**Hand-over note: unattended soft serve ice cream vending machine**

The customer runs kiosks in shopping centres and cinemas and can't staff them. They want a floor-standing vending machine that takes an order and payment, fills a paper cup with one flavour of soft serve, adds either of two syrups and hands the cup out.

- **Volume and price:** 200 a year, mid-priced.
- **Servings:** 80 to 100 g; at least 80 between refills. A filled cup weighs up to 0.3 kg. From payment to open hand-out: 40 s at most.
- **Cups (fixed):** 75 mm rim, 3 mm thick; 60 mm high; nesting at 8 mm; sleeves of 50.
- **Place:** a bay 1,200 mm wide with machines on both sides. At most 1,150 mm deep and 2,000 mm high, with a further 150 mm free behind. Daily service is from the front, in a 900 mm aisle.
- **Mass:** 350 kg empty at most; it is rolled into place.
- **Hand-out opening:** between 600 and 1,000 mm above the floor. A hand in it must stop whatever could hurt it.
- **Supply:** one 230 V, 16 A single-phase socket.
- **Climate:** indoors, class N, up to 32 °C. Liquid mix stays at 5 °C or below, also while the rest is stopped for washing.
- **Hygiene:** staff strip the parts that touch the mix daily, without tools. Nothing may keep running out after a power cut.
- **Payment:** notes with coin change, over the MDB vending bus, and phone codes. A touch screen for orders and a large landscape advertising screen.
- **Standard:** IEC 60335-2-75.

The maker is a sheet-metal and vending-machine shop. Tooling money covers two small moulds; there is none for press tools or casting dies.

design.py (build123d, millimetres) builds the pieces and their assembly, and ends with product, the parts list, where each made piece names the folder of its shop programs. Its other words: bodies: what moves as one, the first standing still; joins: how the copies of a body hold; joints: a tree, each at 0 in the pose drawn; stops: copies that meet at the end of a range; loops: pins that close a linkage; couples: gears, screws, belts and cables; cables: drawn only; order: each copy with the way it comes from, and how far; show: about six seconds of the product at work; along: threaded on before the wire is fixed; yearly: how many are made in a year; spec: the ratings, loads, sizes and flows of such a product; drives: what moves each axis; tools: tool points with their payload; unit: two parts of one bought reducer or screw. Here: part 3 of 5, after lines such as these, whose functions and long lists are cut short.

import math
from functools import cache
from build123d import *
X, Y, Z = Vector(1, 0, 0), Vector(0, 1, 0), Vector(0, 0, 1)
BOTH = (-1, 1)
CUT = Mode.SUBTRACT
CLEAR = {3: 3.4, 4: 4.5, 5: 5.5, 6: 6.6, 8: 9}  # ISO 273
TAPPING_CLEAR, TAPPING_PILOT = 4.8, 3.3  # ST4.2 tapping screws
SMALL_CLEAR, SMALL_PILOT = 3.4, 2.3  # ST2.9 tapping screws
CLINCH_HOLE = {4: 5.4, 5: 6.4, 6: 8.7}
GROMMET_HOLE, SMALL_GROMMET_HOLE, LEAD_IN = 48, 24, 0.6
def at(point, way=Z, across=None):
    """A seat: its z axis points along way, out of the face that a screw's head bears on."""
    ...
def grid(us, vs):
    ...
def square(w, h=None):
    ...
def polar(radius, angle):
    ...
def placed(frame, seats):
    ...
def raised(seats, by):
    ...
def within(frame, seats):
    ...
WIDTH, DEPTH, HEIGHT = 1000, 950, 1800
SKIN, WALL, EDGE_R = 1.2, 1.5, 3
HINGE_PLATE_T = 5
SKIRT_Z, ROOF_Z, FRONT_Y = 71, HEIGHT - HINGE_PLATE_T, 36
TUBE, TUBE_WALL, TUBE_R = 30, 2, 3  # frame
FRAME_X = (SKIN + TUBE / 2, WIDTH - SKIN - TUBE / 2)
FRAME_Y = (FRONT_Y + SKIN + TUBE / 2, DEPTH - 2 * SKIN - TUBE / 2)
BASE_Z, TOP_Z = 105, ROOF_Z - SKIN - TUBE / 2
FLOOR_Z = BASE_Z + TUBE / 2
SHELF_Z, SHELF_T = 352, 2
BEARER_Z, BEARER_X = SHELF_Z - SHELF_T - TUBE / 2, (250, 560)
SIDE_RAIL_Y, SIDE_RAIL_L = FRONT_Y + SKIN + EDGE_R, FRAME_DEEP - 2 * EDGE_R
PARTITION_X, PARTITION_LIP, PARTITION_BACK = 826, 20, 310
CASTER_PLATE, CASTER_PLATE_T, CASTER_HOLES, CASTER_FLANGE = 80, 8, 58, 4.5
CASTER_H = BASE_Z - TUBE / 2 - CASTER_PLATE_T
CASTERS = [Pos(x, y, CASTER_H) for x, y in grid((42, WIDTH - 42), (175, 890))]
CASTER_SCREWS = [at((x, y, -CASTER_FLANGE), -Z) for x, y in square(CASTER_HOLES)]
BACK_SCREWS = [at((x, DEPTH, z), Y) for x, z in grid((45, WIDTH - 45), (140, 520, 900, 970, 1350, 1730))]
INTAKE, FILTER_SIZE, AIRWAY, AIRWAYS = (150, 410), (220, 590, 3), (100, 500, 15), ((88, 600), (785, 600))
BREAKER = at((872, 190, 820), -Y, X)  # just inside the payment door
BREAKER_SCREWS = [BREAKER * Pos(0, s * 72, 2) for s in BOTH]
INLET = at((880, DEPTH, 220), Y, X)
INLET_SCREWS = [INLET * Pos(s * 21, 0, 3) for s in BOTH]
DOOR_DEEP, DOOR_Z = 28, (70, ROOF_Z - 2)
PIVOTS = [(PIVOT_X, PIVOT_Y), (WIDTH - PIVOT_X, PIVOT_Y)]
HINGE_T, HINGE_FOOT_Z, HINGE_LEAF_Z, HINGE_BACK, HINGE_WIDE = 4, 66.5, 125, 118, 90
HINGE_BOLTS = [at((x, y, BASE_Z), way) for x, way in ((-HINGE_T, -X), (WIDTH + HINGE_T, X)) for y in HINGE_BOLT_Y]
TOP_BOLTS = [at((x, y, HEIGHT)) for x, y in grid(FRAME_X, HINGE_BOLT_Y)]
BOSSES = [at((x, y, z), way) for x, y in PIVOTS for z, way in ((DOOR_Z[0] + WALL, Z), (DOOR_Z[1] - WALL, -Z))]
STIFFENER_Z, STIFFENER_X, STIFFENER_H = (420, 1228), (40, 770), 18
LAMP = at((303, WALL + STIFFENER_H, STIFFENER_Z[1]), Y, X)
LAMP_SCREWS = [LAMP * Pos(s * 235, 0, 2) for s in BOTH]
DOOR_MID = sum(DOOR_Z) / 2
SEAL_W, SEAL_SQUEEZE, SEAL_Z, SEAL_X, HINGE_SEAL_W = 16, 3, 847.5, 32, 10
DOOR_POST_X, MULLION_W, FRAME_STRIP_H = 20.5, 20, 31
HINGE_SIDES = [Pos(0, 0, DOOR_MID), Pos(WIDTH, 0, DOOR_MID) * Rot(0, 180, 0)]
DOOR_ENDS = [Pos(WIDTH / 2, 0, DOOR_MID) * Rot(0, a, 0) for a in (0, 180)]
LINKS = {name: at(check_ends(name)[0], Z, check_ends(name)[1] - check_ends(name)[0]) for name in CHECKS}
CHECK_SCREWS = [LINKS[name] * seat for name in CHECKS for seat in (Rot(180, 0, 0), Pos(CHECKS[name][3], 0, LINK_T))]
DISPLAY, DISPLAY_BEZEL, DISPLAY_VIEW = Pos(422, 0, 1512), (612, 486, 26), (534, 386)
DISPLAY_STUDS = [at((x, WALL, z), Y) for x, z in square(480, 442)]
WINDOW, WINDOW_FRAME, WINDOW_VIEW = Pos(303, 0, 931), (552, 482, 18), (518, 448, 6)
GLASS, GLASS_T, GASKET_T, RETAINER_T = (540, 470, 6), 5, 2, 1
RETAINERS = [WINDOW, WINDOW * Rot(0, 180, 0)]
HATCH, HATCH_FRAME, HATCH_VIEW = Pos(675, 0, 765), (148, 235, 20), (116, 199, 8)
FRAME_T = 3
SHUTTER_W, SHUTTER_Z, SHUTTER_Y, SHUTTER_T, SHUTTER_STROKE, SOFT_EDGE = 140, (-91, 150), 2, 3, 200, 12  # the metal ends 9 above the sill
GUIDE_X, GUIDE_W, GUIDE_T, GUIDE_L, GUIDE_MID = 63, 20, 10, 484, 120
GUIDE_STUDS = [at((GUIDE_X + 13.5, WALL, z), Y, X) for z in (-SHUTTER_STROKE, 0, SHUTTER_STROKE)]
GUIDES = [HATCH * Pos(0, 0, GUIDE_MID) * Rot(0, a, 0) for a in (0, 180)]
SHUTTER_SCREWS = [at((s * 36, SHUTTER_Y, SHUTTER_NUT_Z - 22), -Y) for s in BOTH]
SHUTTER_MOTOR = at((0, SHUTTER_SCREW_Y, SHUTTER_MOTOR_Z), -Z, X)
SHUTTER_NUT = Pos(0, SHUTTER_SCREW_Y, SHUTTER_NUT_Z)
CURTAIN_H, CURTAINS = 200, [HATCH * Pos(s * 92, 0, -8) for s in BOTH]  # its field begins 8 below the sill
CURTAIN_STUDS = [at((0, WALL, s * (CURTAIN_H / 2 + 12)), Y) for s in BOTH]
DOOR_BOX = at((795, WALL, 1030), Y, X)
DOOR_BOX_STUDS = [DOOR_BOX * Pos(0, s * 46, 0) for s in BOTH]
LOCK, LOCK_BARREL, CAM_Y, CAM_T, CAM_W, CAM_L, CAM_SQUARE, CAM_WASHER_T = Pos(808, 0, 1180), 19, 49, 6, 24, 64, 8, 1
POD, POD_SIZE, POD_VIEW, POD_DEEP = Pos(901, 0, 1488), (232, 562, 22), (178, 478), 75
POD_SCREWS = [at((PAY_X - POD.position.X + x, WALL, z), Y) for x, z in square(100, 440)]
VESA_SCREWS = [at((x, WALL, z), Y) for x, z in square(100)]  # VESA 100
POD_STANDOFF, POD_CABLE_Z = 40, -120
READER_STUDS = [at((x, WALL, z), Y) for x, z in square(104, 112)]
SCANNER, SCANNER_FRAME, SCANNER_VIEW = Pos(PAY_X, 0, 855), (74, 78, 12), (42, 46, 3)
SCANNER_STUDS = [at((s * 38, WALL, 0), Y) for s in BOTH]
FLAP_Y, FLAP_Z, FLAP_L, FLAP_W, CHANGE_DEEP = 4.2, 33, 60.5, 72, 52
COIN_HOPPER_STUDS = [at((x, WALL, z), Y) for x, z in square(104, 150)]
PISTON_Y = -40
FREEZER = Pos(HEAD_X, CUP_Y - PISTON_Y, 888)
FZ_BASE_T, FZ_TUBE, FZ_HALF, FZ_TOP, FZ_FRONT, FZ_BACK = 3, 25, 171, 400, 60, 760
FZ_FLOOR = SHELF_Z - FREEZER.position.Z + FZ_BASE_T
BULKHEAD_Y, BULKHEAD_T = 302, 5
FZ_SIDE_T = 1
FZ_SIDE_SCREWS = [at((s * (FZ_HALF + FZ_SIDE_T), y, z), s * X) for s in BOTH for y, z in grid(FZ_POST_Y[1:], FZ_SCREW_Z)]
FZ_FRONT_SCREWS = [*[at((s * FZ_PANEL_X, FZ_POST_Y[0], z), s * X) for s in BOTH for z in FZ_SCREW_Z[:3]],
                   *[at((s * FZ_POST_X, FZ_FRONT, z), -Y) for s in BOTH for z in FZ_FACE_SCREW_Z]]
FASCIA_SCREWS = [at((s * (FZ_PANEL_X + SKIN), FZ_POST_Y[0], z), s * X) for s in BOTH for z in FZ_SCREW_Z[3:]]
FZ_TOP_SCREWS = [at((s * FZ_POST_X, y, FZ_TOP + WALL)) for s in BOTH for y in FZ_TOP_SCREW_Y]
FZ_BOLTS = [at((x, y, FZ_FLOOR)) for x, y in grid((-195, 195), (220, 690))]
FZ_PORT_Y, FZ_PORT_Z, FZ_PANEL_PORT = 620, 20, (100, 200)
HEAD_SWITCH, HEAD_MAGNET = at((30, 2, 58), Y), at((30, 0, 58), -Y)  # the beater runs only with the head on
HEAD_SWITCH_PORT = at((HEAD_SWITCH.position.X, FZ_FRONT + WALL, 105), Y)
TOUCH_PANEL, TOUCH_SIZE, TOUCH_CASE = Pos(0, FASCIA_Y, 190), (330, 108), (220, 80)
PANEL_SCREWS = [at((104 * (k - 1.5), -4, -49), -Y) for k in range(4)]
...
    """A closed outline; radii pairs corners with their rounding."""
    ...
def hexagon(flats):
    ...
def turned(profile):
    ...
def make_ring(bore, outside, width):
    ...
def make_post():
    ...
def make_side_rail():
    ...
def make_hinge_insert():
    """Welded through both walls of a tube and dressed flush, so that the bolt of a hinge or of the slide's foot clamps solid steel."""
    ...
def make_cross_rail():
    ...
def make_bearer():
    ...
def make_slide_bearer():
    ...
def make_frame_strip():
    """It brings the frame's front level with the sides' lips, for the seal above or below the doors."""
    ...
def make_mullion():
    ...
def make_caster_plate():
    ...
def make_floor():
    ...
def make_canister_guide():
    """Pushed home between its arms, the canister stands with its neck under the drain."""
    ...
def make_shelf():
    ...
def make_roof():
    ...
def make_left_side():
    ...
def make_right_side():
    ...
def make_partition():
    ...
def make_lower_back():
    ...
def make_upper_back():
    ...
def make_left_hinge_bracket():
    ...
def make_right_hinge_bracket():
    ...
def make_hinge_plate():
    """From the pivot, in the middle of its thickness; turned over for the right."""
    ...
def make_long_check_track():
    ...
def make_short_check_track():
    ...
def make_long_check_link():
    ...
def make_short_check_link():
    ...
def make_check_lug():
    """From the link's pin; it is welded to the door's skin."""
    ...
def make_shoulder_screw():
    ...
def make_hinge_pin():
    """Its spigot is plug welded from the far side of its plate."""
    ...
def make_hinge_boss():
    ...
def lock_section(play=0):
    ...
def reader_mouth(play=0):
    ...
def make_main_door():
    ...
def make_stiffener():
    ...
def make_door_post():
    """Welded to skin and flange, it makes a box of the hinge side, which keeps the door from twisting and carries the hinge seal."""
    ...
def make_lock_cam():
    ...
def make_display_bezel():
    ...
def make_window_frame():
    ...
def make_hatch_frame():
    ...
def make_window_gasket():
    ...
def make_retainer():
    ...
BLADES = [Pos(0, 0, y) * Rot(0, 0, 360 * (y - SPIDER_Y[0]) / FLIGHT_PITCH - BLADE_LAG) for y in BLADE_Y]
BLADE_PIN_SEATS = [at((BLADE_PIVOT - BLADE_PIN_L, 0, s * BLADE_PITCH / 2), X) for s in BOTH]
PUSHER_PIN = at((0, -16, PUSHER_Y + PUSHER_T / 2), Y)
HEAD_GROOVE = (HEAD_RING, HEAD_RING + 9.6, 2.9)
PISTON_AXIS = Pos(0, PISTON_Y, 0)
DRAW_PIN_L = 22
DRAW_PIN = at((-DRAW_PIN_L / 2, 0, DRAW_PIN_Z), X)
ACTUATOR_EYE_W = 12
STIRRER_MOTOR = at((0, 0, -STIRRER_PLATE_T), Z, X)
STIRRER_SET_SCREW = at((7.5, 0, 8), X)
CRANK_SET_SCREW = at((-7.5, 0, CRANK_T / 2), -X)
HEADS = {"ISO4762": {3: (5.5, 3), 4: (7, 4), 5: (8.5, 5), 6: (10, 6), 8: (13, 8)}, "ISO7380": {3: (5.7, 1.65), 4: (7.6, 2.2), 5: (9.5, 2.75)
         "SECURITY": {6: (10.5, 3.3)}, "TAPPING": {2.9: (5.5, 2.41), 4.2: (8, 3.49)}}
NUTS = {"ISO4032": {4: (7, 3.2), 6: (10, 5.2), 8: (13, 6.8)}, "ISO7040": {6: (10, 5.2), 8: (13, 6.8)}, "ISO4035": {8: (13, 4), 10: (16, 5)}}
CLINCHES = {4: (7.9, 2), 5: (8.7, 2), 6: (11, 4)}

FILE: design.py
@cache
def standard(name):
    kind, size = name.rsplit(" ", 1)
    d, length = (*map(float, size.lstrip("M").split("x")), 0)[:2]
    with BuildPart() as p:
        if kind in HEADS:
            across, high = HEADS[kind][d]
            crown = 0.45 if kind == "ISO4762" else 0.27
            tip = [(0.1 * d, -length), (d / 2, 0.8 * d - length)] if kind == "TAPPING" else [(0.39 * d, -length), (d / 2, 0.11 * d - length)]
            turned([(0, -length), *tip, (d / 2, 0), (across / 2, 0), (across / 2, (0.9 if kind == "ISO4762" else 0.3) * high), (crown * across, high), (0, high)])
            prism("z", hexagon(0.4 * across), high / 2, high, CUT)
            if kind == "SECURITY":
                rod(0.15 * across, 0, high)
        elif kind == "ISO10642":
            turned([(0, -length), (d / 2, -length), (d / 2, -0.62 * d), (1.12 * d, 0), (0, 0)])
            prism("z", hexagon(0.65 * d), -0.4 * d, 0, CUT)
        elif kind == "ISO4017":
            rod(d, -length, 0)
            prism("z", hexagon(NUTS["ISO4032"][d][0]), 0, 0.66 * d)
        elif kind in NUTS:
            prism("z", hexagon(NUTS[kind][d][0]), 0, NUTS[kind][d][1])
            if kind == "ISO7040":
                rod(1.5 * d, 0, d + 1)
            hole(d, 0, 10)
        elif kind == "CLINCH":
            rod(CLINCHES[d][0], 0, CLINCHES[d][1])
            rod(CLINCH_HOLE[d], -0.9, 0)
            hole(d, -1, 5)
        elif kind == "STANDOFF":
            rod(4.2, 0, length)
            hole(d, 0, length)
        elif kind == "ISO7089":
            rod(2 * d, 0, 2.5)
            hole(d + 1, 0, 2.5)
        elif kind == "ORING":
            Torus((d + length) / 2, length / 2)
        elif kind in ("ISO4026", "ROD", "FOOT"):
            rod(d, -length, 0)
        else:  # dowel pins, studs and magnets
            rod(d, 0, length)
    return p.part


def make_caster():  # stands on its foot; swivel, wheel and levelling screw are drawn as one
    with BuildPart() as p:
        prism("z", rounded(73, 73, 7), -CASTER_FLANGE, 0)
        turned([(0, 0), (28, 0), (28, -16), (34, -24), (34, -40), (31, -42), (31, -56), (34, -58), (34, -74), (31, -78), (25, -78), (25, -CASTER_H), (0, -CASTER_H)])
        rod(50, -12, 12, at((0, 34, 27 - CASTER_H), X))
        holes(CASTER_SCREWS, CLEAR[6], -5, 0)
    return p.part


def make_hinge_bush():
    with BuildPart() as p:
        turned([(6, -WALL - 1), (10, -WALL - 1), (10, -WALL), (7.02, -WALL), (7.02, 12), (6, 12)])
    return p.part


def make_snap_bush(d, grip):
    with BuildPart() as p:
        r, barb = d / 2, -grip - 0.1
        turned([(r - 2, 2), (r + 3, 2), (r + 3, 0), (r - 0.1, 0), (r - 0.1, barb), (r + 0.5, barb), (r - 0.8, barb - 5), (r - 2, barb - 5)])
    return p.part


def make_door_seal():
    with BuildPart() as p:
        slab(PARTITION_X + 3, PARTITION_X + 3 + SEAL_W, DOOR_DEEP - SEAL_SQUEEZE, FRONT_Y, DOOR_MID - SEAL_Z, DOOR_MID + SEAL_Z)
    return p.part


def make_edge_seal():
    with BuildPart() as p:
        slab(SEAL_X - WIDTH / 2, WIDTH / 2 - SEAL_X, DOOR_DEEP - SEAL_SQUEEZE, FRONT_Y, SEAL_Z, SEAL_Z + SEAL_W)
    return p.part


def make_hinge_seal():
    """On the door, where it lifts straight off the cabinet; its ends turn in to meet the edge seals."""
    with BuildPart() as p:
        x, z = DOOR_POST_X, SEAL_Z - 0.5
        half = [(x - HINGE_SEAL_W, z), (SEAL_X - 1, z), (SEAL_X - 1, z - HINGE_SEAL_W), (x, z - HINGE_SEAL_W)]
        prism("y", polygon(half + [(u, -v) for u, v in half[::-1]]), DOOR_DEEP, FRONT_Y + SEAL_SQUEEZE)
    return p.part


def make_breaker():
    with BuildPart() as p:
        prism("z", rounded(52, 130, 4), 0, 60)
        prism("z", rounded(18, 158, 4), 0, 2)
        prism("z", rounded(36, 45), 60, 66)
        slab(-16, 16, 2, 10, 66, 76)
        holes(within(BREAKER, BREAKER_SCREWS), TAPPING_CLEAR)
    return p.part


def make_eared_box(w, h, deep):
    """A cased unit with a fixing ear at each end and terminals along its lower edge."""
    with BuildPart() as p:
        prism("z", rounded(w, h, 2), 0, deep)
        prism("z", rounded(w + 28, 18, 4), 0, 2)
        slab(-0.4 * w, 0.4 * w, -h / 2, 0.18 * h - h / 2, deep - 7, deep, CUT)
        holes([Pos(s * (w / 2 + 7), 0, 0) for s in BOTH], TAPPING_CLEAR)
    return p.part


def make_sensor(screw=4):
    with BuildPart() as p:
        prism("z", rounded(12, 30, 1.5, [(0, 7)]), 0, 6)
        hole(CLEAR[screw], 0, 6)
    return p.part


def make_probe():
    with BuildPart() as p:
        rod(6, 0, 30)
    return p.part


# Bought fittings of the doors

def make_display():  # sized to the bezel's opening rather than to one maker's panel
    with BuildPart() as p:
        w, h = DISPLAY_VIEW
        prism("y", rounded(w + 36, h + 34, 4), WALL, WALL + 45)
        prism("y", rounded(w - 20, h + 78, 4), WALL, WALL + 2)
        prism("y", rounded(w - 0.6, h - 0.6, 2), 1 - FRAME_T, WALL)
        holes(DISPLAY_STUDS, 5)
    return p.part


def make_glass():
    with BuildPart() as p:
        prism("y", rounded(*GLASS), 0, GLASS_T)
    return p.part


def make_level_probe():
    """Its electrode stands in the mix on an insulator, which seals on the hopper's floor; the mix conducts from it to the tank."""
    with BuildPart() as p:
        turned([(0, -26), (2.5, -24), (2.5, -16), (6, -14), (9, -5), (9, -SKIN), (5, -SKIN), (5, 12), (4, 12), (4, 30), (0, 30)])
    return p.part


def make_ring_terminal():
    with BuildPart() as p:
        rod(8.5, 0, LUG_T)
        slab(0, LUG_L, -2, 2, 0, LUG_T)
        rod(4.5, 8, LUG_L, at((0, 0, LUG_WIRE_Z), X))
        hole(4.3, 0, LUG_T)
    return p.part


def make_serrated_washer():
    with BuildPart() as p:
        rod(8, 0, SERRATED_T)
        hole(4.3, 0, SERRATED_T)
    return p.part


def make_hose_barb():
    with BuildPart() as p:
        turned([(1.5, -8), (4.45, -8), (4.45, 0), (6, 0), (6, 3), (2, 3), (2, 10), (2.5, 10), (2, 16), (1.5, 16)])
    return p.part


def make_reducer_cap():
    with BuildPart() as p:
        r = CAP_SPIGOT / 2
        turned([(r + 0.4, 0), (31, 0), (30, 20), (0, 20), (0, 18), (28, 18), (r + 0.05, 6), (r + 0.05, 2.4), (r - 0.5, 2.4), (r - 0.5, 1.8)])
    return p.part


def make_lamp():
    with BuildPart() as p:
        prism("x", rounded(16, 10, 2, [(0, 5)]), -225, 225)
        slab(-243, 243, -6, 6, 0, 2)
        holes(within(LAMP, LAMP_SCREWS), TAPPING_CLEAR)
    return p.part


def make_light_curtain():
    with BuildPart() as p:
        half = CURTAIN_H / 2 + 2
        prism("z", rounded(17, 38, 2, [(0, WALL + 19)]), -half, half)
        slab(-6.5, 6.5, WALL, WALL + 3, -half - 17, half + 17)
        holes(CURTAIN_STUDS, CLEAR[4])
    return p.part


def make_door_box():
    with BuildPart() as p:
        prism("z", rounded(50, 76, 4), 0, 32)
        prism("z", rounded(16, 106, 4), 0, 2)
        holes(within(DOOR_BOX, DOOR_BOX_STUDS), CLEAR[4])
    return p.part


def make_soft_edge():
    with BuildPart() as p:
        slab(3 - GUIDE_X, GUIDE_X - 3, SHUTTER_Y, SHUTTER_Y + SHUTTER_T, SHUTTER_Z[0] - SOFT_EDGE, SHUTTER_Z[0])
    return p.part


LOCK_FACE = -18
KEY = LOCK * Pos(0, LOCK_FACE - 22, 0)
KEY_RING_D, KEY_HANG = 20, 2.25


def make_lock():
    with BuildPart() as p:
        prism("y", rounded(26, 72, 3, [(0, -11)]), LOCK_FACE, 0)
        prism("y", rounded(12, 30, 3, [(0, -27)]), LOCK_FACE - 3, 0)
        prism("y", lock_section(), 0, CAM_Y - 0.3)
        hole(12.1, LOCK_FACE, CAM_Y, ALONG_BARREL)
    return p.part


def make_lock_plug():
    with BuildPart() as p:
        rod(12, LOCK_FACE - 1, CAM_Y, ALONG_BARREL)
        rod(16, LOCK_FACE - 2, LOCK_FACE - 0.1, ALONG_BARREL)
        prism("y", rounded(CAM_SQUARE, CAM_SQUARE), CAM_Y, CAM_Y + CAM_T - 0.2)
        prism("y", rounded(2.1, 7.1), LOCK_FACE - 2, LOCK_FACE + 22, CUT)
        hole(4, CAM_Y - 8, CAM_Y + CAM_T, ALONG_BARREL)
    return p.part


def make_key():
    with BuildPart() as p:
        prism("x", rounded(24, 22, 8, [(6, 0)]), -1, 1)
        slab(-1, 1, 10, 44, -3.5, 3.5)
        hole(6, -2, 2, at((0, 0, 0), X))
    return p.part


def make_key_ring():
    with BuildPart() as p:
        Torus(KEY_RING_D / 2, 0.7, rotation=(90, 0, 0))
    return p.part


def make_thin_nut(d, flats):
    with BuildPart() as p:
        prism("z", hexagon(flats), 0, 4)
        hole(d, 0, 4)
    return p.part


def make_touch_screen():  # sized to the bezel's opening rather than to one maker's panel
    with BuildPart() as p:
        w, h = POD_VIEW
        prism("y", rounded(w + 30, h + 36, 6), -POD_DEEP, -POD_STANDOFF - WALL)
        prism("y", rounded(w - 0.6, h - 0.6, 2), 0.5 - POD_DEEP - FRAME_T, -POD_DEEP)
        holes(VESA_SCREWS, 4, -POD_STANDOFF - 2 * WALL - 8, 0)
    return p.part


def make_pillar(length):
    with BuildPart() as p:
        prism("z", hexagon(7), 0, length)
        rod(4, -6, 0)
        hole(4, length - 10, length)
    return p.part


def make_note_reader():
    with BuildPart() as p:
        prism("y", reader_mouth(), -10, WALL)
        fillet(p.faces().sort_by(Axis.Y)[0].edges(), 3)
        prism("y", rounded(120, 124, 4), WALL, WALL + 3)
        slab(-45, 45, WALL, WALL + 90, -140, 45)
        prism("x", polygon([(-10, 18), (-10, -26), (18, -12), (18, -6)]), -36, 36, CUT)
        slab(-36, 36, 0, 40, -10, -8, CUT)
        holes(READER_STUDS, CLEAR[4], 0, 3)
    return p.part


def make_scanner():
    with BuildPart() as p:
        prism("y", rounded(SCANNER_VIEW[0] - 0.6, SCANNER_VIEW[1] - 0.6, 3), -1, WALL)
        prism("y", rounded(60, 60, 4), WALL, WALL + 38)
        prism("y", rounded(90, 16, 4), WALL, WALL + 2)
        holes(SCANNER_STUDS, CLEAR[4])
    return p.part


def make_coin_hopper():
    with BuildPart() as p:
        prism("y", rounded(90, 200, 4), WALL, WALL + 86)
        prism("y", rounded(120, 170, 4), WALL, WALL + 2)
        prism("z", rounded(78, 74, 4, [(0, WALL + 43)]), 10, 100, CUT)
        prism("z", rounded(34, 8, 2, [(0, WALL + CHANGE_DEEP - 16)]), -100, -60, CUT)
        holes(COIN_HOPPER_STUDS, CLEAR[4])
    return p.part


# Bought drives and guides

def stepper_body(side, length, pilot, pilot_h):
    prism("z", rounded(side, side, 4), -length, 0)
    rod(pilot, 0, pilot_h)


def make_nema17(length):
    with BuildPart() as p:
        stepper_body(42.3, length, 22, 2)
        hole(8.1, 3 - length, 2)
        hole(22.4, 8 - length, -6)
        holes(NEMA17_SCREWS, 3, -7, 0)
    return p.part


def make_t8_screw(length, motor):
    with BuildPart() as p:
        rod(8, 4 - motor, length)
        rod(22, 8.1 - motor, -6.1)
    return p.part


def make_t8_nut():
    with BuildPart() as p:
        rod(22, 0, 3.5)
        rod(10.2, -10, 5)
        hole(8.1, -10, 5)
        holes(T8_NUT_SCREWS, CLEAR[3])
    return p.part


def make_nema23():
    with BuildPart() as p:
        stepper_body(56.4, 56, 38.1, 1.6)
        prism("z", rounded(20, 20, 4, square(56.4)), -56, -5, CUT)
        holes(TRAVEL_MOTOR_SCREWS, 5.2, -70, 0)
        hole(6.45, -52, 2)
        hole(30.4, -44, -10)
    return p.part


def make_nema23_rotor():
    with BuildPart() as p:
        rod(6.35, -51, 18)
        rod(30, -43.9, -10.1)
    return p.part


BEARING_X = (TRACK_X[0] - END_T, TRACK_X[1] + END_T - 6.5)
ALONG_TRACK = at((0, 0, 0), X, Y)


def make_travel_screw():
    with BuildPart() as p:
        rod(12, BEARING_X[0] + 7, BEARING_X[1])
        rod(8, BEARING_X[0] - 6, BEARING_X[1] + 7.5)
        rod(6.35, BEARING_X[0] - 17, 0)
    return p.part


COUPLING = END_PLATES[0] * Pos(0, 0, END_T + 6.5)
COUPLING_SCREWS = [at((0, 6.35 / 2 + 6, z), Y) for z in (4, 21)]


def make_coupling():
    with BuildPart() as p:
        add(make_ring(6.35, 20, 25))
        holes(COUPLING_SCREWS, 4, -8, 2)
    return p.part


def make_travel_nut():
    with BuildPart() as p:
        rod(22, -8, NUT_BLOCK_L / 2)
        prism("z", slots(42, 24, [(0, 0)], 90), NUT_BLOCK_L / 2, NUT_BLOCK_L / 2 + 5)
        hole(12.1, -10, 30)
        holes(within(ALONG_TRACK, TRAVEL_NUT_SCREWS), CLEAR[4])
    return p.part


def rail_section(w, h, play=0):
    """Across the rail in (y, width); it stands on y = 0 and rises toward -y."""
    half = [(0, w / 2 + play), (-0.55 * h, w / 2 + play), (-0.7 * h, 0.4 * w + play), (-0.85 * h, w / 2 + play), (-h - play, w / 2 + play)]
    return half + [(y, -v) for y, v in half[::-1]]


def make_travel_rail():
    with BuildPart() as p:
        prism("x", polygon(rail_section(15, 15)), -RAIL_L / 2, RAIL_L / 2)
        holes(RAIL_SCREWS, CLEAR[4])
        holes(RAIL_SCREWS, 7.5, 0, 10)
    return p.part


TRAVEL_BLOCK_TAPS = [at((x, CARRIAGE_Y[1] - RAIL_Y, z), -Y) for x, z in square(26)]
LIFT_GUIDE_TAPS = [at((x, -13, z), -Y) for x, z in square(20)]


def make_travel_block():
    with BuildPart() as p:
        slab(-19.7, 19.7, -28, -4.3, -17, 17)
        slab(-30.7, 30.7, -27, -4.3, -16.5, 16.5)
        prism("x", polygon(rail_section(15, 15, 0.04)), -31, 31, CUT)
        holes(TRAVEL_BLOCK_TAPS, 4, -5.5, 0)
    return p.part


def make_lift_rail():
    with BuildPart() as p:
        prism("z", polygon([(v, y) for y, v in rail_section(12, 8)]), -87.5, 87.5)
        seats = within(Pos(0, CARRIAGE_Y[0], LIFT_RAIL_Z), LIFT_RAIL_SCREWS)
        holes(seats, CLEAR[3])
        holes(seats, 6, 0, 10)
    return p.part


def make_lift_guide():
    with BuildPart() as p:
        slab(-13.5, 13.5, -13, -3, -22.7, 22.7)
        prism("z", polygon([(v, y) for y, v in rail_section(12, 8, 0.04)]), -23, 23, CUT)
        holes(LIFT_GUIDE_TAPS, 3, -3.8, 0)
    return p.part


def make_chain_end():
    with BuildPart() as p:
        prism("x", rounded(15, CHAIN_H, 1, [(0, CHAIN_H / 2)]), -CHAIN_END_L / 2, CHAIN_END_L / 2)
        prism("z", rounded(12, 31, 2), 0, 2)
        prism("x", rounded(10, 9.4, 1, [(0, CHAIN_H / 2)]), -CHAIN_END_L, CHAIN_END_L, CUT)
        holes(CHAIN_SCREWS, SMALL_CLEAR)
    return p.part


def make_gearmotor():
    with BuildPart() as p:
        turned([(3.05, 3), (6, 3), (6, 0), (18.5, 0), (18.5, -27), (17, -27), (17, -59), (0, -59), (0, -20), (3.05, -20)])
        holes(GEARMOTOR_SCREWS, 3, -9, 0)
    return p.part


def make_gearmotor_shaft():
    with BuildPart() as p:
        rod(6, -19.9, 14)
        slab(-4, -2.5, -4, 4, 4, 14, CUT)
    return p.part


def make_pump():
    with BuildPart() as p:
        prism("z", rounded(58, 58, 16), 0, 28)
        prism("z", rounded(86, 22, 8), 0, 3)
        rod(37, -60, 0)
        rod(6, -42, 42, at((0, 0, 16), Y))
        hole(46, 6, 28)
        hole(6.1, -40, 6)
        holes(PUMP_SCREWS, TAPPING_CLEAR, -3, 0)
    return p.part


def make_pump_rotor():
    with BuildPart() as p:
        rod(6, -39.9, 7)
        rod(40, 6.3, 10)
        rods([Pos(*polar(14, a), 0) for a in (0, 120, 240)], 12, 10, 24)
    return p.part


def make_actuator():
    with BuildPart() as p:
        rod(20, 120, 225)
        rod(36, 160, 225, Pos(0, 32, 0))
        prism("z", rounded(38, 68, 12, [(0, 18)]), 225, ACTUATOR_CASE_Z)
        prism("x", rounded(20, 36, 6, [(0, ACTUATOR_EYE_Z - 8)]), -ACTUATOR_EYE_W / 2, ACTUATOR_EYE_W / 2)
        hole(10.1, 120, 220)
        hole(6.1, -10, 10, at((0, 0, ACTUATOR_EYE_Z), X))
    return p.part


def make_push_rod():
    with BuildPart() as p:
        rod(10, FORK_Z + 1, 220 - DRAW_STROKE)
        hole(5.04, 0, DRAW_PIN_L, DRAW_PIN)  # the pin is set with retaining compound, so that no press force goes into the actuator
    return p.part


def make_shaft_seal():
    """It comes out with the beater; the rear spider presses its lip on the barrel's end."""
    with BuildPart() as p:
        turned(SEAL_LIP)
    return p.part


def make_stirrer_bush():
    with BuildPart() as p:
        turned([(7.05, 2), (11, 2), (11, 0), (9.02, 0), (9.02, -12), (7.05, -12)])
    return p.part


def make_reducer():
    with BuildPart() as p:
        face, half = BULKHEAD_Y + BULKHEAD_T, WHEEL_L / 2
        rod(170, face, face + REDUCER_FLANGE_T, ALONG_BARREL)
        rod(8, LEAK_Z - 8, 0, Pos(0, LEAK_Y, 0))
        rod(90, face, WHEEL_Y, ALONG_BARREL)
        prism("y", rounded(142, 120, 14, [(13, 0)]), WHEEL_Y - half + 2, WHEEL_Y + half - 2)
        rod(CAP_SPIGOT - 1.2, CAP_Y, CAP_Y + 2.5, ALONG_BARREL)
        rod(CAP_SPIGOT, CAP_Y + 2.5, CAP_Y + 5, ALONG_BARREL)
        rod(64, 0, 45, BEATER_MOTOR)
        rod(120, 0, 9, BEATER_MOTOR)
        hole(REDUCER_RECESS, face, WHEEL_Y - half, ALONG_BARREL)
        hole(6, LEAK_Z - 8, 0, Pos(0, LEAK_Y, 0))
        hole(40.1, face, CAP_Y + 5, ALONG_BARREL)
        hole(70, WHEEL_Y - 14.1, WHEEL_Y + 14.1, ALONG_BARREL)
        hole(32.1, 0, 150, BEATER_MOTOR)
        hole(80.05, 0, 3.2, BEATER_MOTOR)
        holes(DRIVE_BOLTS, CLEAR[8], -REDUCER_FLANGE_T, 0)
        holes(placed(BEATER_MOTOR, MOTOR_BOLTS), CLEAR[6], -9, 0)
    return p.part


def make_worm_wheel():
    with BuildPart() as p:
        rod(40, -WHEEL_L / 2, WHEEL_L / 2)
        rod(67, -14, 14)
        hole(25, -WHEEL_L, WHEEL_L)
        slab(0, 15.8, -4, 4, -WHEEL_L, WHEEL_L, CUT)
    return p.part


def make_worm():
    with BuildPart() as p:
        rod(32, 4, 149.9)
        hole(19, 0, 40)
        slab(0, 12.3, -3, 3, 0, 40, CUT)
    return p.part


def make_shaft_key():
    with BuildPart() as p:
        prism("x", slots(KEY_L, KEY_W, [(0, 0)], 90), KEY_FLOOR, KEY_FLOOR + 7)
    return p.part


def make_beater_motor():
    with BuildPart() as p:
        turned([(0, 3), (40, 3), (40, 0), (60, 0), (60, -12), (52, -14), (70, -26), (70, -165), (78, -165), (78, -210), (66, -225), (0, -225)])
        for a in range(0, 180, 15):
            prism("z", Rot(0, 0, a) * rounded(156, 3), -160, -30)
        prism("z", rounded(70, 100, 6, [(38, -88)]), -130, -50)
        hole(19.1, -190, 3)
        hole(80.6, -140, -50)
        holes(MOTOR_BOLTS, 6, -19, 0)
    return p.part


def make_beater_rotor():
    with BuildPart() as p:
        rod(19, -189, 40)
        rod(80, -139.9, -50.1)
        slab(0, 12, -3, 3, 6, 38)
    return p.part



def mounts(studs):
    rods(studs, 30, 0, 20)
    holes(studs, CLEAR[6], 0, 20)


def pipe_socket(d, end, way):
    """A stub that takes a pipe of diameter d, whose end lies at end; it opens along way."""
    seat = at(end, way)
    rod(d + 3, -45, SOCKET_DEPTH, seat)
    hole(d + 0.1, 0, SOCKET_DEPTH, seat)
    hole(d - 1.6, -6, 0, seat)


def make_compressor():
    with BuildPart() as p:
        x, y, _ = Vector(ACCUMULATOR) - COMPRESSOR.position
        turned([(0, 17), (50, 17), (61, 32), (61, 272), (45, 290), (0, 292)])
        prism("z", polygon([polar(100, a + s * 7) for a in (90, 210, 330) for s in BOTH]), 14, 17.5)
        mounts(COMPRESSOR_STUDS)
        rod(64, 120, 280, Pos(x, y, 0))
        rod(20, 60, SUCTION_Z - FZ_FLOOR + 10, Pos(x, y, 0))
        rod(16, 0, math.hypot(x, y), at((0, 0, 72), (x, y, 0)))
        rod(38, 280, 315, Pos(25, -25, 0))
        pipe_socket(9.52, (0, 0, DISCHARGE_Z - FZ_FLOOR), Z)
        pipe_socket(12.7, Vector(PIPES["suction"][3][-1]) - COMPRESSOR.position, X)
        for port in (SERVICE_PORTS[0], PRESSURE_PORT):
            pipe_socket(6.35, port.position - COMPRESSOR.position, Z)
    return p.part


def make_run_capacitor():
    with BuildPart() as p:
        rod(CAPACITOR_D, 0, CAPACITOR_L)
        rod(CAPACITOR_D + 3, CAPACITOR_L - CAPACITOR_CAP_L, CAPACITOR_L)
        turned([(0, -CAPACITOR_STUD_L), (4 - LEAD_IN, -CAPACITOR_STUD_L), (4, LEAD_IN - CAPACITOR_STUD_L), (4, 0), (0, 0)])
    return p.part


def make_small_compressor():
    with BuildPart() as p:
        slab(-69, 69, -80, 80, 15, 167)
        fillet(p.edges(), 36)
        prism("z", rounded(170, 24, 0, [(0, s * 35) for s in BOTH]), 14, 18)
        mounts(SMALL_COMPRESSOR_STUDS)
        slab(60, 95, -15, 15, 55, 115)
        for x in (SMALL_DISCHARGE_X, -COIL_X):
            pipe_socket(6.35, Vector(x, SMALL_STUB_Y, SMALL_STUB_Z) - SMALL_COMPRESSOR.position, Z)
        pipe_socket(6.35, SERVICE_PORTS[1].position - SMALL_COMPRESSOR.position, Z)
    return p.part


CONDENSER_Z = (FZ_FLOOR + 3, -140)


def make_condenser():
    with BuildPart() as p:
        slab(-143, 143, CONDENSER_Y, FZ_BACK, *CONDENSER_Z)
        slab(-FZ_HALF, FZ_HALF, FZ_BACK, FZ_BACK + WALL, *CONDENSER_Z)
        hole(250, -20, 0, FAN)
        prism("y", rounded(6, 300, 0, [(12 * k, FAN.position.Z + 25) for k in range(-10, 11)]), CONDENSER_Y + 18, FZ_BACK + WALL, CUT)
        for x, d in CONDENSER_STUBS:
            pipe_socket(d, (x, STUB_Y, PIPE_Z), -Y)
        holes(CONDENSER_SCREWS, TAPPING_CLEAR)
        holes(placed(FAN, FAN_SCREWS), 4, -13, 0)
    return p.part


def make_fan():
    with BuildPart() as p:
        prism("z", rounded(280, 280, 10), 0, 3)
        rod(256, 0, 70)
        prism("z", rounded(44, 44, 4, [(110, 92)]), 25, 65)
        hole(252, 0, 70)
        for a in range(0, 180, 30):
            prism("z", Rot(0, 0, a) * rounded(254, 4), 66, 70)
        rod(90, 40, 76)
        hole(10.1, 40, 66)
        holes(FAN_SCREWS, CLEAR[4], -3, 0)
    return p.part


def make_fan_wheel():
    with BuildPart() as p:
        rod(80, 8, 39.8)
        rod(10, 30, 65)
        for a in range(0, 360, 72):
            with Locations(Rot(0, 0, a) * Pos(76, 0, 23) * Rot(22, 0, 0)):
                Box(86, 62, 1.5)
    return p.part


def make_air_filter():  # its mesh is drawn as a sheet
    with BuildPart() as p:
        w, d, t = FILTER_SIZE
        prism("z", rounded(w, d, 6), 0, t)
        prism("z", rounded(w - 20, d - 20, 3), 0, t - 1, CUT)
    return p.part


def make_duct_seal():
    """Squeezed between the condenser and the lower back, it leads the warm air out of the cabinet."""
    with BuildPart() as p:
        high, middle, back = CONDENSER_Z[1] - CONDENSER_Z[0], [(0, sum(CONDENSER_Z) / 2)], DEPTH - SKIN / 2 - FREEZER.position.Y
        prism("y", rounded(306, high, 0, middle), FZ_BACK + WALL, back)
        prism("y", rounded(282, high - 24, 0, middle), FZ_BACK + WALL, back, CUT)
    return p.part


def make_service_valve():
    with BuildPart() as p:
        turned([(0, 0), (3.175, 0), (3.175, 36), (5.5, 36), (5.5, 58), (0, 58)])
        prism("z", hexagon(12), 38, 44)
    return p.part


def make_pressure_switch():
    with BuildPart() as p:
        turned([(0, 0), (3.175, 0), (3.175, 30), (11, 33), (11, 40), (12, 40), (12, 60), (0, 60)])
    return p.part


def make_valve():  # without its sensing bulb
    with BuildPart() as p:
        Box(24, 24, 24)
        rod(38, 12, 22)
        for way in (X, -Z):
            rod(11, 0, VALVE_PORT + SOCKET_DEPTH, at((0, 0, 0), way))
        for way in (X, -Z):
            hole(6.45, VALVE_PORT, VALVE_PORT + SOCKET_DEPTH, at((0, 0, 0), way))
            hole(4, -1, VALVE_PORT, at((0, 0, 0), way))
    return p.part


def make_drier():
    with BuildPart() as p:
        end = DRIER_L + SOCKET_DEPTH
        turned([(2.4, 0), (3.175, 0), (3.175, 16), (9.5, 26), (9.5, 80), (4.5, 90), (4.5, end), (3.225, end), (3.225, DRIER_L), (2.4, DRIER_L)])
    return p.part


def make_barrel_foam():
    with BuildPart() as p:
        y0, y1 = JACKET_Y
        x, y, z = HEAD_SWITCH.position
        rod(166, y0, BULKHEAD_Y - 9, ALONG_BARREL)
        rod(56, 0, TANK_Z - HOPPER_FOAM, Pos(0, FEED_Y, 0))
        hole(JACKET_D, y0, y1, ALONG_BARREL)
        hole(JACKET_D + 4, y1, y1 + 4, ALONG_BARREL)
        hole(BARREL_D, y1, BULKHEAD_Y, ALONG_BARREL)
        hole(FEED_PIPE_D, 0, TANK_Z, Pos(0, FEED_Y, 0))
        hole(12.8, 0, 90, at((0, OUTLET_Y, 0), X))
        slab(-90, -50, INLET_Y - 4, INLET_Y + 12, -3.5, 3.5, CUT)
        slab(-90, -70, INLET_Y, VALVE_Y + 4, -3.5, 3.5, CUT)
        slab(x - 3.1, x + 3.1, y, y + 45, z - 3.1, 90, CUT)
        hole(6.1, -2, 40, PROBES["Barrel probe"])
    return p.part


def make_hopper_foam():
    with BuildPart() as p:
        y0, y1 = TANK_Y
        slab(-142, 142, y0 - 23, y1 + 23, TANK_Z - HOPPER_FOAM, FZ_TOP)
        slab(-TANK_W / 2, TANK_W / 2, y0 - SKIN, y1 + SKIN, TANK_Z, FZ_TOP, CUT)
        slab(-COIL_X - 4, COIL_X + 4, 145, y1, TANK_Z - 6.5, TANK_Z, CUT)
        for s in BOTH:
            slab(s * COIL_X - 3.5, s * COIL_X + 3.5, y1, y1 + 23, TANK_Z - 6.5, TANK_Z + 0.5, CUT)
        hole(FEED_PIPE_D, 0, TANK_Z, Pos(0, FEED_Y, 0))
        hole(STANDPIPE_D, 0, STANDPIPE_TOP, STIRRER)
        hole(6.1, 0, 30, PROBES["Hopper probe"])
        hole(24, 0, 30, PROBES["Level probe"])
    return p.part


def make_knob():
    with BuildPart() as p:
        turned([(0, -12), (3, -12), (3, 0), (8, 0), (7, 10), (15, 16), (15, 22), (11, 25), (0, 25)])
    return p.part


TOUCH_DISPLAY = TOUCH_PANEL * Pos(0, -4, -14)


def make_touch_panel():
    with BuildPart() as p:
        prism("y", rounded(*TOUCH_SIZE, 4), -4, 0)
        prism("y", rounded(*TOUCH_CASE, 2), 0, 25)
        prism("y", rounded(72.4, 36.4, 2, [(0, -14)]), -4, -1, CUT)
        keys = [at((x, -4, z - 196), -Y) for x, z in (polar(226, 90 + 8 * k) for k in range(-3, 4))]
        holes(keys, 17, -0.6, 0)
        rods(keys, 14, -0.6, 0)
        holes(PANEL_SCREWS, SMALL_CLEAR)
    return p.part


def make_freezer_display():
    with BuildPart() as p:
        prism("y", rounded(72, 36, 2), 0, 3)
    return p.part


def make_cups(count):
    with BuildPart() as p:
        r, last, foot = CUP_RIM / 2, CUP_PITCH * (count - 1), RIM_Z + 3 - CUP_H
        rims = [(x, RIM_Z + CUP_PITCH * k + z) for k in range(count) for x, z in ((r - 2.5, 0), (r, 0), (r, 3), (r - 3, 3))]
        turned([(0, foot), (CUP_FOOT / 2, foot), *rims, (CUP_FOOT / 2 + 0.4, foot + last + CUP_PITCH), (0, foot + last + CUP_PITCH)])
    return p.part


def make_bottle():
    with BuildPart() as p:
        turned([(0, 0), (47, 0), (52, 5), (52, 195), (20, 228), (20, 250), (4, 250), (4, 248), (18.5, 248), (18.5, 227), (50.5, 194), (50.5, 6), (46, 1.5), (0, 1.5)])
    return p.part


def make_canister():
    with BuildPart() as p:
        neck = Pos(0, TRAY.position.Y - CANISTER.position.Y, 0)
        w, d, r = CANISTER_SIZE
        prism("z", rounded(w, d, r), 0, 170)
        rod(44, 170, 192, neck)
        prism("z", rounded(w - 4, d - 4, r - 2), 2, 168, CUT)
        hole(40, 160, 192, neck)
    return p.part


def make_leak_pan():  # EN 631, GN 1/9
    with BuildPart() as p:
        prism("z", rounded(86, 152, 16), 0, 65)
        prism("z", rounded(108, 176, 16), 63.5, 65)
        prism("z", rounded(83, 149, 14.5), 1.5, 65, CUT)
    return p.part


def make_stop_button():
    with BuildPart() as p:
        turned([(0, -42), (10, -42), (10, -16), (11, -16), (11, 0), (15, 0), (15, 10), (10, 10), (10, 18), (20, 18), (20, 26), (14, 31), (0, 32)])
    return p.part


def make_service_key():
    with BuildPart() as p:
        turned([(0, -42), (10, -42), (10, -16), (11, -16), (11, 0), (15, 0), (15, 10), (9, 12), (9, 18), (0, 18)])
        slab(-1, 1, -4, 4, 4, 18, CUT)
    return p.part


def make_inlet():
    with BuildPart() as p:
        prism("z", rounded(54, 30, 8), 0, 3)
        prism("z", rounded(32, 24, 2), -28, 0)
        prism("z", rounded(28, 20, 2), -16, 3, CUT)
        holes(within(INLET, INLET_SCREWS), TAPPING_CLEAR, -3, 0)
    return p.part

def make_din_rail():
    with BuildPart() as p:
        half = [(13.5, 0), (13.5, 6.5), (17.5, 6.5), (17.5, 7.5), (12.5, 7.5), (12.5, 1)]
        prism("x", polygon(half + [(-y, z) for y, z in half[::-1]]), -DIN_RAIL_L / 2, DIN_RAIL_L / 2)
        holes(DIN_SCREWS, TAPPING_CLEAR, -2, 0)
    return p.part


def make_din_unit(name):
    with BuildPart() as p:
        w, h, deep, _ = DIN_UNITS[name]
        half = [(17.6, 7.5), (17.6, 6.4), (16.9, 6.4), (17.9, 3), (19.4, 3), (19.4, 7.5), (h / 2, 7.5), (h / 2, 0.75 * deep), (0.27 * h, 0.75 * deep), (0.27 * h, deep)]
        prism("x", polygon(half + [(-y, z) for y, z in half[::-1]]), -w / 2, w / 2)
    return p.part


# Where the standard parts sit

def behind(seats, grip):
    """The seats for nuts on the far side of what a bolt passes through."""
    return [s * Pos(0, 0, -grip) * Rot(180, 0, 0) for s in seats]


BEATER = FREEZER * ALONG_BARREL
TRAVEL_END = SLIDE * END_PLATES[0]
CLEVIS_SEATS = [FREEZER * c * b for c in CLEVISES for b in CLEVIS_BOLTS]
EYE_BOLT = FREEZER * at((ACTUATOR_EYE_W / 2 + CLEVIS_T, PISTON_Y, ACTUATOR_EYE_Z), X)
COMPRESSOR_SEATS = placed(FREEZER * COMPRESSOR, COMPRESSOR_STUDS) + placed(FREEZER * SMALL_COMPRESSOR, SMALL_COMPRESSOR_STUDS)
FOOT_SEATS = [SLIDE * f * b for f in FEET for b in FOOT_BOLTS]
BOARD_SEATS = [PLATE * BOARD * Pos(x, y, BOARD_T) for x, y in BOARD_HOLES]
GUARD_SEATS = placed(PLATE, GUARD_SCREWS)
STIRRER_AXIS = FREEZER * STIRRER
SHUTTER_SENSORS = [GUIDES[0] * stud * Pos(0, 0, GUIDE_T) * Rot(0, 0, 90) for stud in GUIDE_STUDS[1:]]  # 1.5 from the arm's flag
SNAP_BUSHES = [FREEZER * at((FZ_PANEL_PORT[0], FZ_FRONT, FZ_PANEL_PORT[1]), -Y),
               *[FREEZER * at((s * (FZ_HALF + FZ_SIDE_T), FZ_PORT_Y, FZ_PORT_Z), s * X) for s in BOTH], *LINER_PORTS, SHELF_PORT]
FASTENERS = {
    "Caster screw": ("ISO4762 M6x12", [c * s for c in CASTERS for s in CASTER_SCREWS]),
    "Back screw": ("TAPPING 4.2x9.5", BACK_SCREWS),
    "Inlet screw": ("TAPPING 4.2x13", INLET_SCREWS),
    "Breaker screw": ("TAPPING 4.2x9.5", BREAKER_SCREWS),
    "Hinge bolt": ("SECURITY M6x16", HINGE_BOLTS),
    "Top bolt": ("SECURITY M6x16", TOP_BOLTS),
    "Hinge washer": ("ISO7089 M12", [Pos(x, y, HINGE_FOOT_Z) for x, y in PIVOTS]),
    "Door stud": ("STUD M4x10", bare(MAIN_STUDS)),
    "Door nut": ("ISO4032 M4", nutted(MAIN_STUDS)),
    "Guide stud": ("STUD M4x16", bare(SHUTTER_STUDS)),
    "Long guide stud": ("STUD M4x25", bare(LONG_SHUTTER_STUDS)),
    "Guide nut": ("ISO4032 M4", nutted(SHUTTER_STUDS + LONG_SHUTTER_STUDS)),
    "Payment stud": ("STUD M4x10", bare(PAY_STUDS)),
    "Payment nut": ("ISO4032 M4", nutted(PAY_STUDS)),
    "Earth stud": ("STUD M4x10", [seat * Pos(0, 0, -t) for seat, t in EARTHS]),
    "Earth nut": ("ISO4032 M4", raised(EARTH_SEATS, SERRATED_T + LUG_T)),
    "Lamp screw": ("TAPPING 4.2x9.5", LAMP_SCREWS),
    "Cam screw": ("ISO7380 M4x8", [LOCK * at((0, CAM_Y + CAM_T + CAM_WASHER_T, 0), Y)]),
    "Pod screw": ("ISO7380 M5x8", placed(POD, POD_SCREWS)),
    "Pod nut": ("CLINCH M5", behind(placed(POD, POD_SCREWS), 2 * WALL)),
    "VESA screw": ("ISO7380 M4x10", placed(POD, VESA_SCREWS)),
    "Shutter screw": ("ISO10642 M3x6", placed(HATCH, SHUTTER_SCREWS)),
    "Shutter motor screw": ("ISO7380 M3x6", placed(HATCH * SHUTTER_MOTOR, NEMA17_SCREWS)),
    "Shutter nut screw": ("ISO4762 M3x8", placed(HATCH * SHUTTER_NUT, T8_NUT_SCREWS)),
    "Freezer bolt": ("ISO4762 M6x12", placed(FREEZER, FZ_BOLTS)),
    "Freezer nut": ("CLINCH M6", behind(placed(FREEZER, FZ_BOLTS), FZ_BASE_T + SHELF_T)),
    "Side screw": ("TAPPING 4.2x9.5", placed(FREEZER, FZ_SIDE_SCREWS + FZ_FRONT_SCREWS)),
    "Fascia screw": ("TAPPING 4.2x13", placed(FREEZER, FASCIA_SCREWS)),
    "Panel screw": ("TAPPING 2.9x9.5", placed(FREEZER * TOUCH_PANEL, PANEL_SCREWS)),
    "Top screw": ("TAPPING 4.2x9.5", placed(FREEZER, FZ_TOP_SCREWS)),
    "Condenser screw": ("TAPPING 4.2x9.5", placed(FREEZER, CONDENSER_SCREWS)),
    "Fan screw": ("ISO4762 M4x10", placed(FREEZER * FAN, FAN_SCREWS)),
    "Compressor stud": ("STUD M6x35", raised(COMPRESSOR_SEATS, -FZ_BASE_T)),
    "Compressor nut": ("ISO7040 M6", raised(COMPRESSOR_SEATS, 20)),
    "Capacitor nut": ("ISO7040 M8", behind([FREEZER * CAPACITOR], BULKHEAD_T)),
    "Drive bolt": ("ISO4017 M8x25", placed(FREEZER, DRIVE_BOLTS)),
    "Motor bolt": ("ISO4017 M6x16", placed(FREEZER * BEATER_MOTOR, MOTOR_BOLTS)),
    "Socket screw": ("ISO4762 M8x20", [BEATER * Pos(0, 0, WHEEL_Y + WHEEL_L / 2 + 4)]),
    "Head stud": ("ROD M8x55", placed(FREEZER, HEAD_STUDS)),
    **{name: (f"ISO2338 {d}x{BLADE_PIN_L}", [BEATER * b * seat for b in BLADES]) for name, d, seat in zip(("Blade pin", "Large blade pin"), BLADE_PINS, BLADE_PIN_SEATS)},
    "Pusher pin": ("ISO2338 4x32", [BEATER * PUSHER_PIN]),
    "Draw pin": (f"ISO2338 5x{DRAW_PIN_L}", [FREEZER * PISTON_AXIS * DRAW_PIN]),
    "Head magnet": ("MAGNET 6x3", [FREEZER * HEAD_MAGNET]),
    "Probe nut": ("ISO4035 M10x1", [FREEZER * PROBES["Level probe"]]),
    "Head ring": (f"ORING {HEAD_RING}x{HEAD_CORD}", [BEATER * Pos(0, 0, -HEAD_GROOVE[2] / 2)]),
    "Piston ring": ("ORING 20x2.5", [FREEZER * PISTON_AXIS * Pos(0, 0, z) for z in PISTON_RING_Z]),
    "Feed ring": ("ORING 16x2", [FREEZER * Pos(0, FEED_Y, TANK_Z + SKIN - 14.6)]),
    "Clevis bolt": ("ISO4762 M6x16", CLEVIS_SEATS),
    "Eye bolt": ("ISO4762 M6x30", [EYE_BOLT]),
    "Eye nut": ("ISO7040 M6", behind([EYE_BOLT], ACTUATOR_EYE_W + 2 * CLEVIS_T)),
    "Stirrer stud": ("STUD M4x10", placed(STIRRER_AXIS, STIRRER_STUDS)),
    "Stirrer nut": ("ISO4032 M4", raised(placed(STIRRER_AXIS, STIRRER_STUDS), 2 * STIRRER_PLATE_T)),
    "Stirrer motor screw": ("ISO10642 M3x8", placed(STIRRER_AXIS * STIRRER_MOTOR, GEARMOTOR_SCREWS)),
    "Stirrer set screw": ("ISO4026 M4x5", [STIRRER_AXIS * STIRRER_SET_SCREW]),
    "Rail screw": ("ISO4762 M4x16", [SLIDE * r * s for r in RAILS for s in RAIL_SCREWS]),
    "End screw": ("ISO4762 M5x20", [SLIDE * e * s for e in END_PLATES for s in END_SCREWS]),
    "End pad": ("FOOT 10x3", [SLIDE * e * s for e in END_PLATES for s in END_PADS]),
    "Travel motor screw": ("ISO4762 M5x50", placed(TRAVEL_END, TRAVEL_MOTOR_SCREWS)),
    "Bearing nut": ("ISO4035 M8x1", [TRAVEL_END * Pos(0, 0, END_T)]),
    "Coupling screw": ("ISO4026 M4x6", placed(SLIDE * COUPLING, COUPLING_SCREWS)),
    "Foot screw": ("ISO4762 M5x12", [SLIDE * f * s for f in FEET for s in FOOT_SCREWS]),
    "Foot bolt": ("ISO4762 M6x16", FOOT_SEATS),
    "Chain screw": ("TAPPING 2.9x6.5", [SLIDE * end * s for end in CHAIN_ENDS for s in CHAIN_SCREWS]),
    "Chain bracket screw": ("ISO7380 M4x8", placed(SLIDE, CHAIN_BRACKET_SCREWS)),
    "Cover screw": ("ISO7380 M3x6", [SLIDE * f * s for f in FEET for s in COVER_SCREWS]),
    "Station sensor screw": ("ISO7380 M4x12", raised(placed(SLIDE, STATION_SENSORS), 6)),
    "Block screw": ("ISO4762 M4x8", placed(SLIDE, BLOCK_SCREWS)),
    "Nut block screw": ("ISO4762 M4x12", placed(SLIDE, NUT_BLOCK_SCREWS)),
    "Travel nut screw": ("ISO4762 M4x12", placed(SLIDE, TRAVEL_NUT_SCREWS)),
    "Lift rail screw": ("ISO4762 M3x10", placed(SLIDE, LIFT_RAIL_SCREWS)),
    "Lift bracket screw": ("ISO7380 M4x10", placed(SLIDE, LIFT_BRACKET_SCREWS)),
    "Lift motor screw": ("ISO7380 M3x6", placed(SLIDE * LIFT_MOTOR, NEMA17_SCREWS)),
    "Lift stop": ("ISO4762 M5x8", [SLIDE * LIFT_STOP]),
    "Lift pad": ("FOOT 10x3", placed(SLIDE, LIFT_PADS)),
    "Lift sensor screw": ("ISO7380 M4x12", raised([SLIDE * LIFT_SENSOR], 6)),
    "Lift block screw": ("ISO4762 M3x25", placed(SLIDE, LIFT_BLOCK_SCREWS)),
    "Lift nut screw": ("ISO4762 M3x10", placed(SLIDE * LIFT_NUT, T8_NUT_SCREWS)),
    "Sleeve screw": ("ISO7380 M4x8", placed(SLIDE, SLEEVE_SCREWS)),
    "Holder screw": ("ISO7380 M4x8", placed(SLIDE * HOLDER, HOLDER_SCREWS)),
    "Holder nut": ("CLINCH M4", behind(placed(SLIDE * HOLDER, HOLDER_SCREWS), 3 + SKIN)),
    "Dropper screw": ("ISO4762 M3x12", placed(DROPPER, DROPPER_SCREWS)),
    "Drop motor screw": ("ISO7380 M3x8", placed(DROPPER * DROP_MOTOR, GEARMOTOR_SCREWS)),
    "Crank pin": ("ISO2338 5x16", [DROPPER * CRANK * Pos(CRANK_R, 0, 0)]),
    "Crank set screw": ("ISO4026 M4x5", [DROPPER * CRANK * CRANK_SET_SCREW]),
    "Drop sensor screw": ("ISO7380 M3x10", raised([DROPPER * DROP_SENSOR, CUP_SENSOR], 6)),
    "Drop shelf screw": ("TAPPING 4.2x13", DROP_SHELF_SCREWS),
    "Stay screw": ("TAPPING 4.2x9.5", placed(STAY, STAY_SCREWS)),
    "Liner stud": ("STUD M4x10", raised(LINER_STUDS, -SKIN)),
    "Liner nut": ("ISO4032 M4", raised(LINER_STUDS, WALL)),
    "Liner screw": ("TAPPING 4.2x9.5", LINER_FOOT_SCREWS + LINER_SIDE_SCREWS),
    "Spout screw": ("TAPPING 4.2x13", placed(SPOUT_PLATE, SPOUT_SCREWS)),
    "Pump screw": ("TAPPING 4.2x13", [q * s for q in PUMPS for s in PUMP_SCREWS]),
    "Syrup shelf screw": ("TAPPING 4.2x9.5", placed(SYRUP_SHELF, SYRUP_SHELF_SCREWS)),
    "Door switch screw": ("TAPPING 4.2x13", raised([DOOR_SENSOR], 6)),
    "Plate stud": ("STUD M6x12", raised(placed(PLATE, PLATE_STUDS), -SKIN)),
    "Plate nut": ("ISO4032 M6", raised(placed(PLATE, PLATE_STUDS), WALL)),
    "Unit screw": ("TAPPING 4.2x9.5", placed(PLATE, [s for name in UNITS for s in unit_screws(name)] + placed(DIN_RAIL, DIN_SCREWS))),
    "Guard nut": ("CLINCH M4", behind(GUARD_SEATS, GUARD_T + GUARD_H + WALL)),
    "Guard screw": ("ISO7380 M4x8", GUARD_SEATS),
    "Board standoff": ("STANDOFF M3x10", raised(BOARD_SEATS, -BOARD_T - 10)),
    "Board screw": ("ISO7380 M3x6", BOARD_SEATS)}


def fitted(name):
    kind, seats = FASTENERS[name]
    return copies(standard(kind), seats)


def copies(part, places):
    return [place * part for place in places]


def cased(name):
    w, h, deep, places = UNITS[name]
    return copies(make_eared_box(w, h, deep), [PLATE * Pos(u, v, 0) for u, v in places])


def railed(name):
    return copies(make_din_unit(name), [PLATE * DIN_RAIL * Pos(u, 0, 0) for u in DIN_UNITS[name][3]])


if __name__ == "__main__":
    sensor, probe, t8_nut, gearmotor, gearmotor_shaft = make_sensor(), make_probe(), make_t8_nut(), make_gearmotor(), make_gearmotor_shaft()
    bearings = [SLIDE * ALONG_TRACK * Pos(0, 0, x) for x in BEARING_X]
    travel_motor = TRAVEL_END * Pos(0, 0, TRAVEL_MOTOR_Z) * Rot(180, 0, 0)
    pane_y = WALL + GASKET_T - 0.3
    assembly = Compound(children=[
        *copies(make_side_rail(), [at((x, SIDE_RAIL_Y, z), Y, way) for z, way in ((BASE_Z, X), (TOP_Z, Z)) for x in FRAME_X]),  # Side rail
        *copies(make_cross_rail(), [at((SKIN + TUBE, y, z), X, Y) for z in (BASE_Z, BEARER_Z, TOP_Z) for y in FRAME_Y]),  # Cross rail
        *copies(make_post(), [Pos(x, y, FLOOR_Z) for x, y in grid(FRAME_X, FRAME_Y)]),  # Post
        *copies(make_bearer(), [at((x, FRAME_Y[0] + TUBE / 2, BEARER_Z), Y, X) for x in BEARER_X]),  # Bearer
        *copies(make_slide_bearer(), [at((f.position.X, FRAME_Y[0] + TUBE / 2, BEARER_Z), Y, Z) for f in placed(SLIDE, FEET)]),  # Slide bearer
        *copies(make_frame_strip(), DOOR_ENDS),  # Frame strip
        Location() * make_mullion(),  # Mullion-1
        *copies(make_caster_plate(), CASTERS),  # Caster plate
        *copies(make_caster(), CASTERS),  # Caster
        *fitted("Caster screw"),  # Caster screw
        Location() * make_floor(),  # Floor-1
        CANISTER * make_canister_guide(),  # Canister guide-1
        Pos(*INTAKE, FLOOR_Z + SKIN) * make_air_filter(),  # Air filter-1
        Location() * make_shelf(),  # Shelf-1
        Location() * make_roof(),  # Roof-1
        Location() * make_left_side(),  # Left side-1
        Location() * make_right_side(),  # Right side-1
        Location() * make_partition(),  # Partition-1
        Location() * make_door_seal(),  # Door seal-1
        *copies(make_edge_seal(), DOOR_ENDS),  # Edge seal
        *copies(make_hinge_seal(), HINGE_SIDES),  # Hinge seal
        *copies(make_door_post(), HINGE_SIDES),  # Door post
        DOOR_SENSOR * sensor,  # Door switch-1
        DOOR_MAGNET * sensor,  # Door magnet-1
        *fitted("Door switch screw"),  # Door switch screw
        Location() * make_lower_back(),  # Lower back-1
        Location() * make_upper_back(),  # Upper back-1
        *fitted("Back screw"),  # Back screw
        INLET * make_inlet(),  # Mains inlet-1
        *fitted("Inlet screw"),  # Inlet screw
        *copies(make_snap_bush(GROMMET_HOLE, 2), SNAP_BUSHES),  # Cable bush
        FREEZER * HEAD_SWITCH_PORT * make_snap_bush(SMALL_GROMMET_HOLE, WALL),  # Small bush-1
        POD * at((0, WALL, POD_CABLE_Z), Y) * make_snap_bush(SMALL_GROMMET_HOLE, 2 * WALL),  # Pod bush-1
        *fitted("Earth stud"),  # Earth stud
        *copies(make_serrated_washer(), EARTH_SEATS),  # Earth washer
        *copies(make_ring_terminal(), raised(EARTH_SEATS, SERRATED_T)),  # Earth lug
        *fitted("Earth nut"),  # Earth nut
        Location() * make_left_hinge_bracket(),  # Left hinge bracket-1
        Location() * make_right_hinge_bracket(),  # Right hinge bracket-1
        *copies(make_hinge_plate(), [Pos(x, y, (HEIGHT + ROOF_Z) / 2) * Rot(0, a, 0) for (x, y), a in zip(PIVOTS, (0, 180))]),  # Hinge plate
        *copies(make_hinge_pin(), [at((x, y, z), way) for x, y in PIVOTS for z, way in ((HINGE_FOOT_Z, Z), (ROOF_Z, -Z))]),  # Hinge pin
        *fitted("Hinge bolt"),  # Hinge bolt
        *copies(make_hinge_insert(), behind(HINGE_BOLTS, HINGE_T + SKIN) + behind(TOP_BOLTS, HINGE_PLATE_T + SKIN) + behind(FOOT_SEATS, FOOT_T + SHELF_T)),  # Hinge insert
        *fitted("Top bolt"),  # Top bolt
        *fitted("Hinge washer"),  # Hinge washer
        *copies(make_hinge_boss(), BOSSES),  # Hinge boss
        *copies(make_hinge_bush(), BOSSES),  # Hinge bush
        Location() * make_long_check_track(),  # Long check track-1
        Location() * make_short_check_track(),  # Short check track-1
        LINKS["long"] * make_long_check_link(),  # Long check link-1
        LINKS["short"] * make_short_check_link(),  # Short check link-1
        *copies(make_check_lug(), [Pos(link.position) for link in LINKS.values()]),  # Check lug
        *copies(make_shoulder_screw(), CHECK_SCREWS),  # Check screw

        Location() * make_main_door(),  # Main door-1
        *copies(make_stiffener(), [Pos(0, 0, z) for z in STIFFENER_Z]),  # Stiffener
        *fitted("Door stud"),  # Door stud
        *fitted("Door nut"),  # Door nut
        DISPLAY * make_display_bezel(),  # Display bezel-1
        DISPLAY * make_display(),  # Display-1
        WINDOW * make_window_frame(),  # Window frame-1
        WINDOW * Pos(0, pane_y, 0) * make_glass(),  # Window-1
        *copies(make_window_gasket(), [WINDOW * Pos(0, y, 0) for y in (pane_y - GASKET_T, pane_y + GLASS_T)]),  # Window gasket
        *copies(make_retainer(), RETAINERS),  # Retainer
        LAMP * make_lamp(),  # Lamp-1
        *fitted("Lamp screw"),  # Lamp screw
        DOOR_BOX * make_door_box(),  # Junction box-1
        LOCK * make_lock(),  # Lock-1
        LOCK * at((0, WALL, 0), Y, Z) * make_thin_nut(LOCK_BARREL, 24),  # Lock nut-1
        LOCK * make_lock_plug(),  # Lock plug-1
        LOCK * Pos(0, CAM_Y, 0) * make_lock_cam(),  # Lock cam-1
        LOCK * at((0, CAM_Y + CAM_T, 0), Y) * make_ring(4.3, 12, CAM_WASHER_T),  # Cam washer-1
        *fitted("Cam screw"),  # Cam screw
        *copies(make_key(), [KEY, KEY * Pos(0, 0, -KEY_RING_D - 2 * KEY_HANG) * Rot(-90, 0, 0)]),  # Key
        KEY * Pos(0, 0, -KEY_RING_D / 2 - KEY_HANG) * make_key_ring(),  # Key ring-1
        HATCH * make_hatch_frame(),  # Hatch frame-1
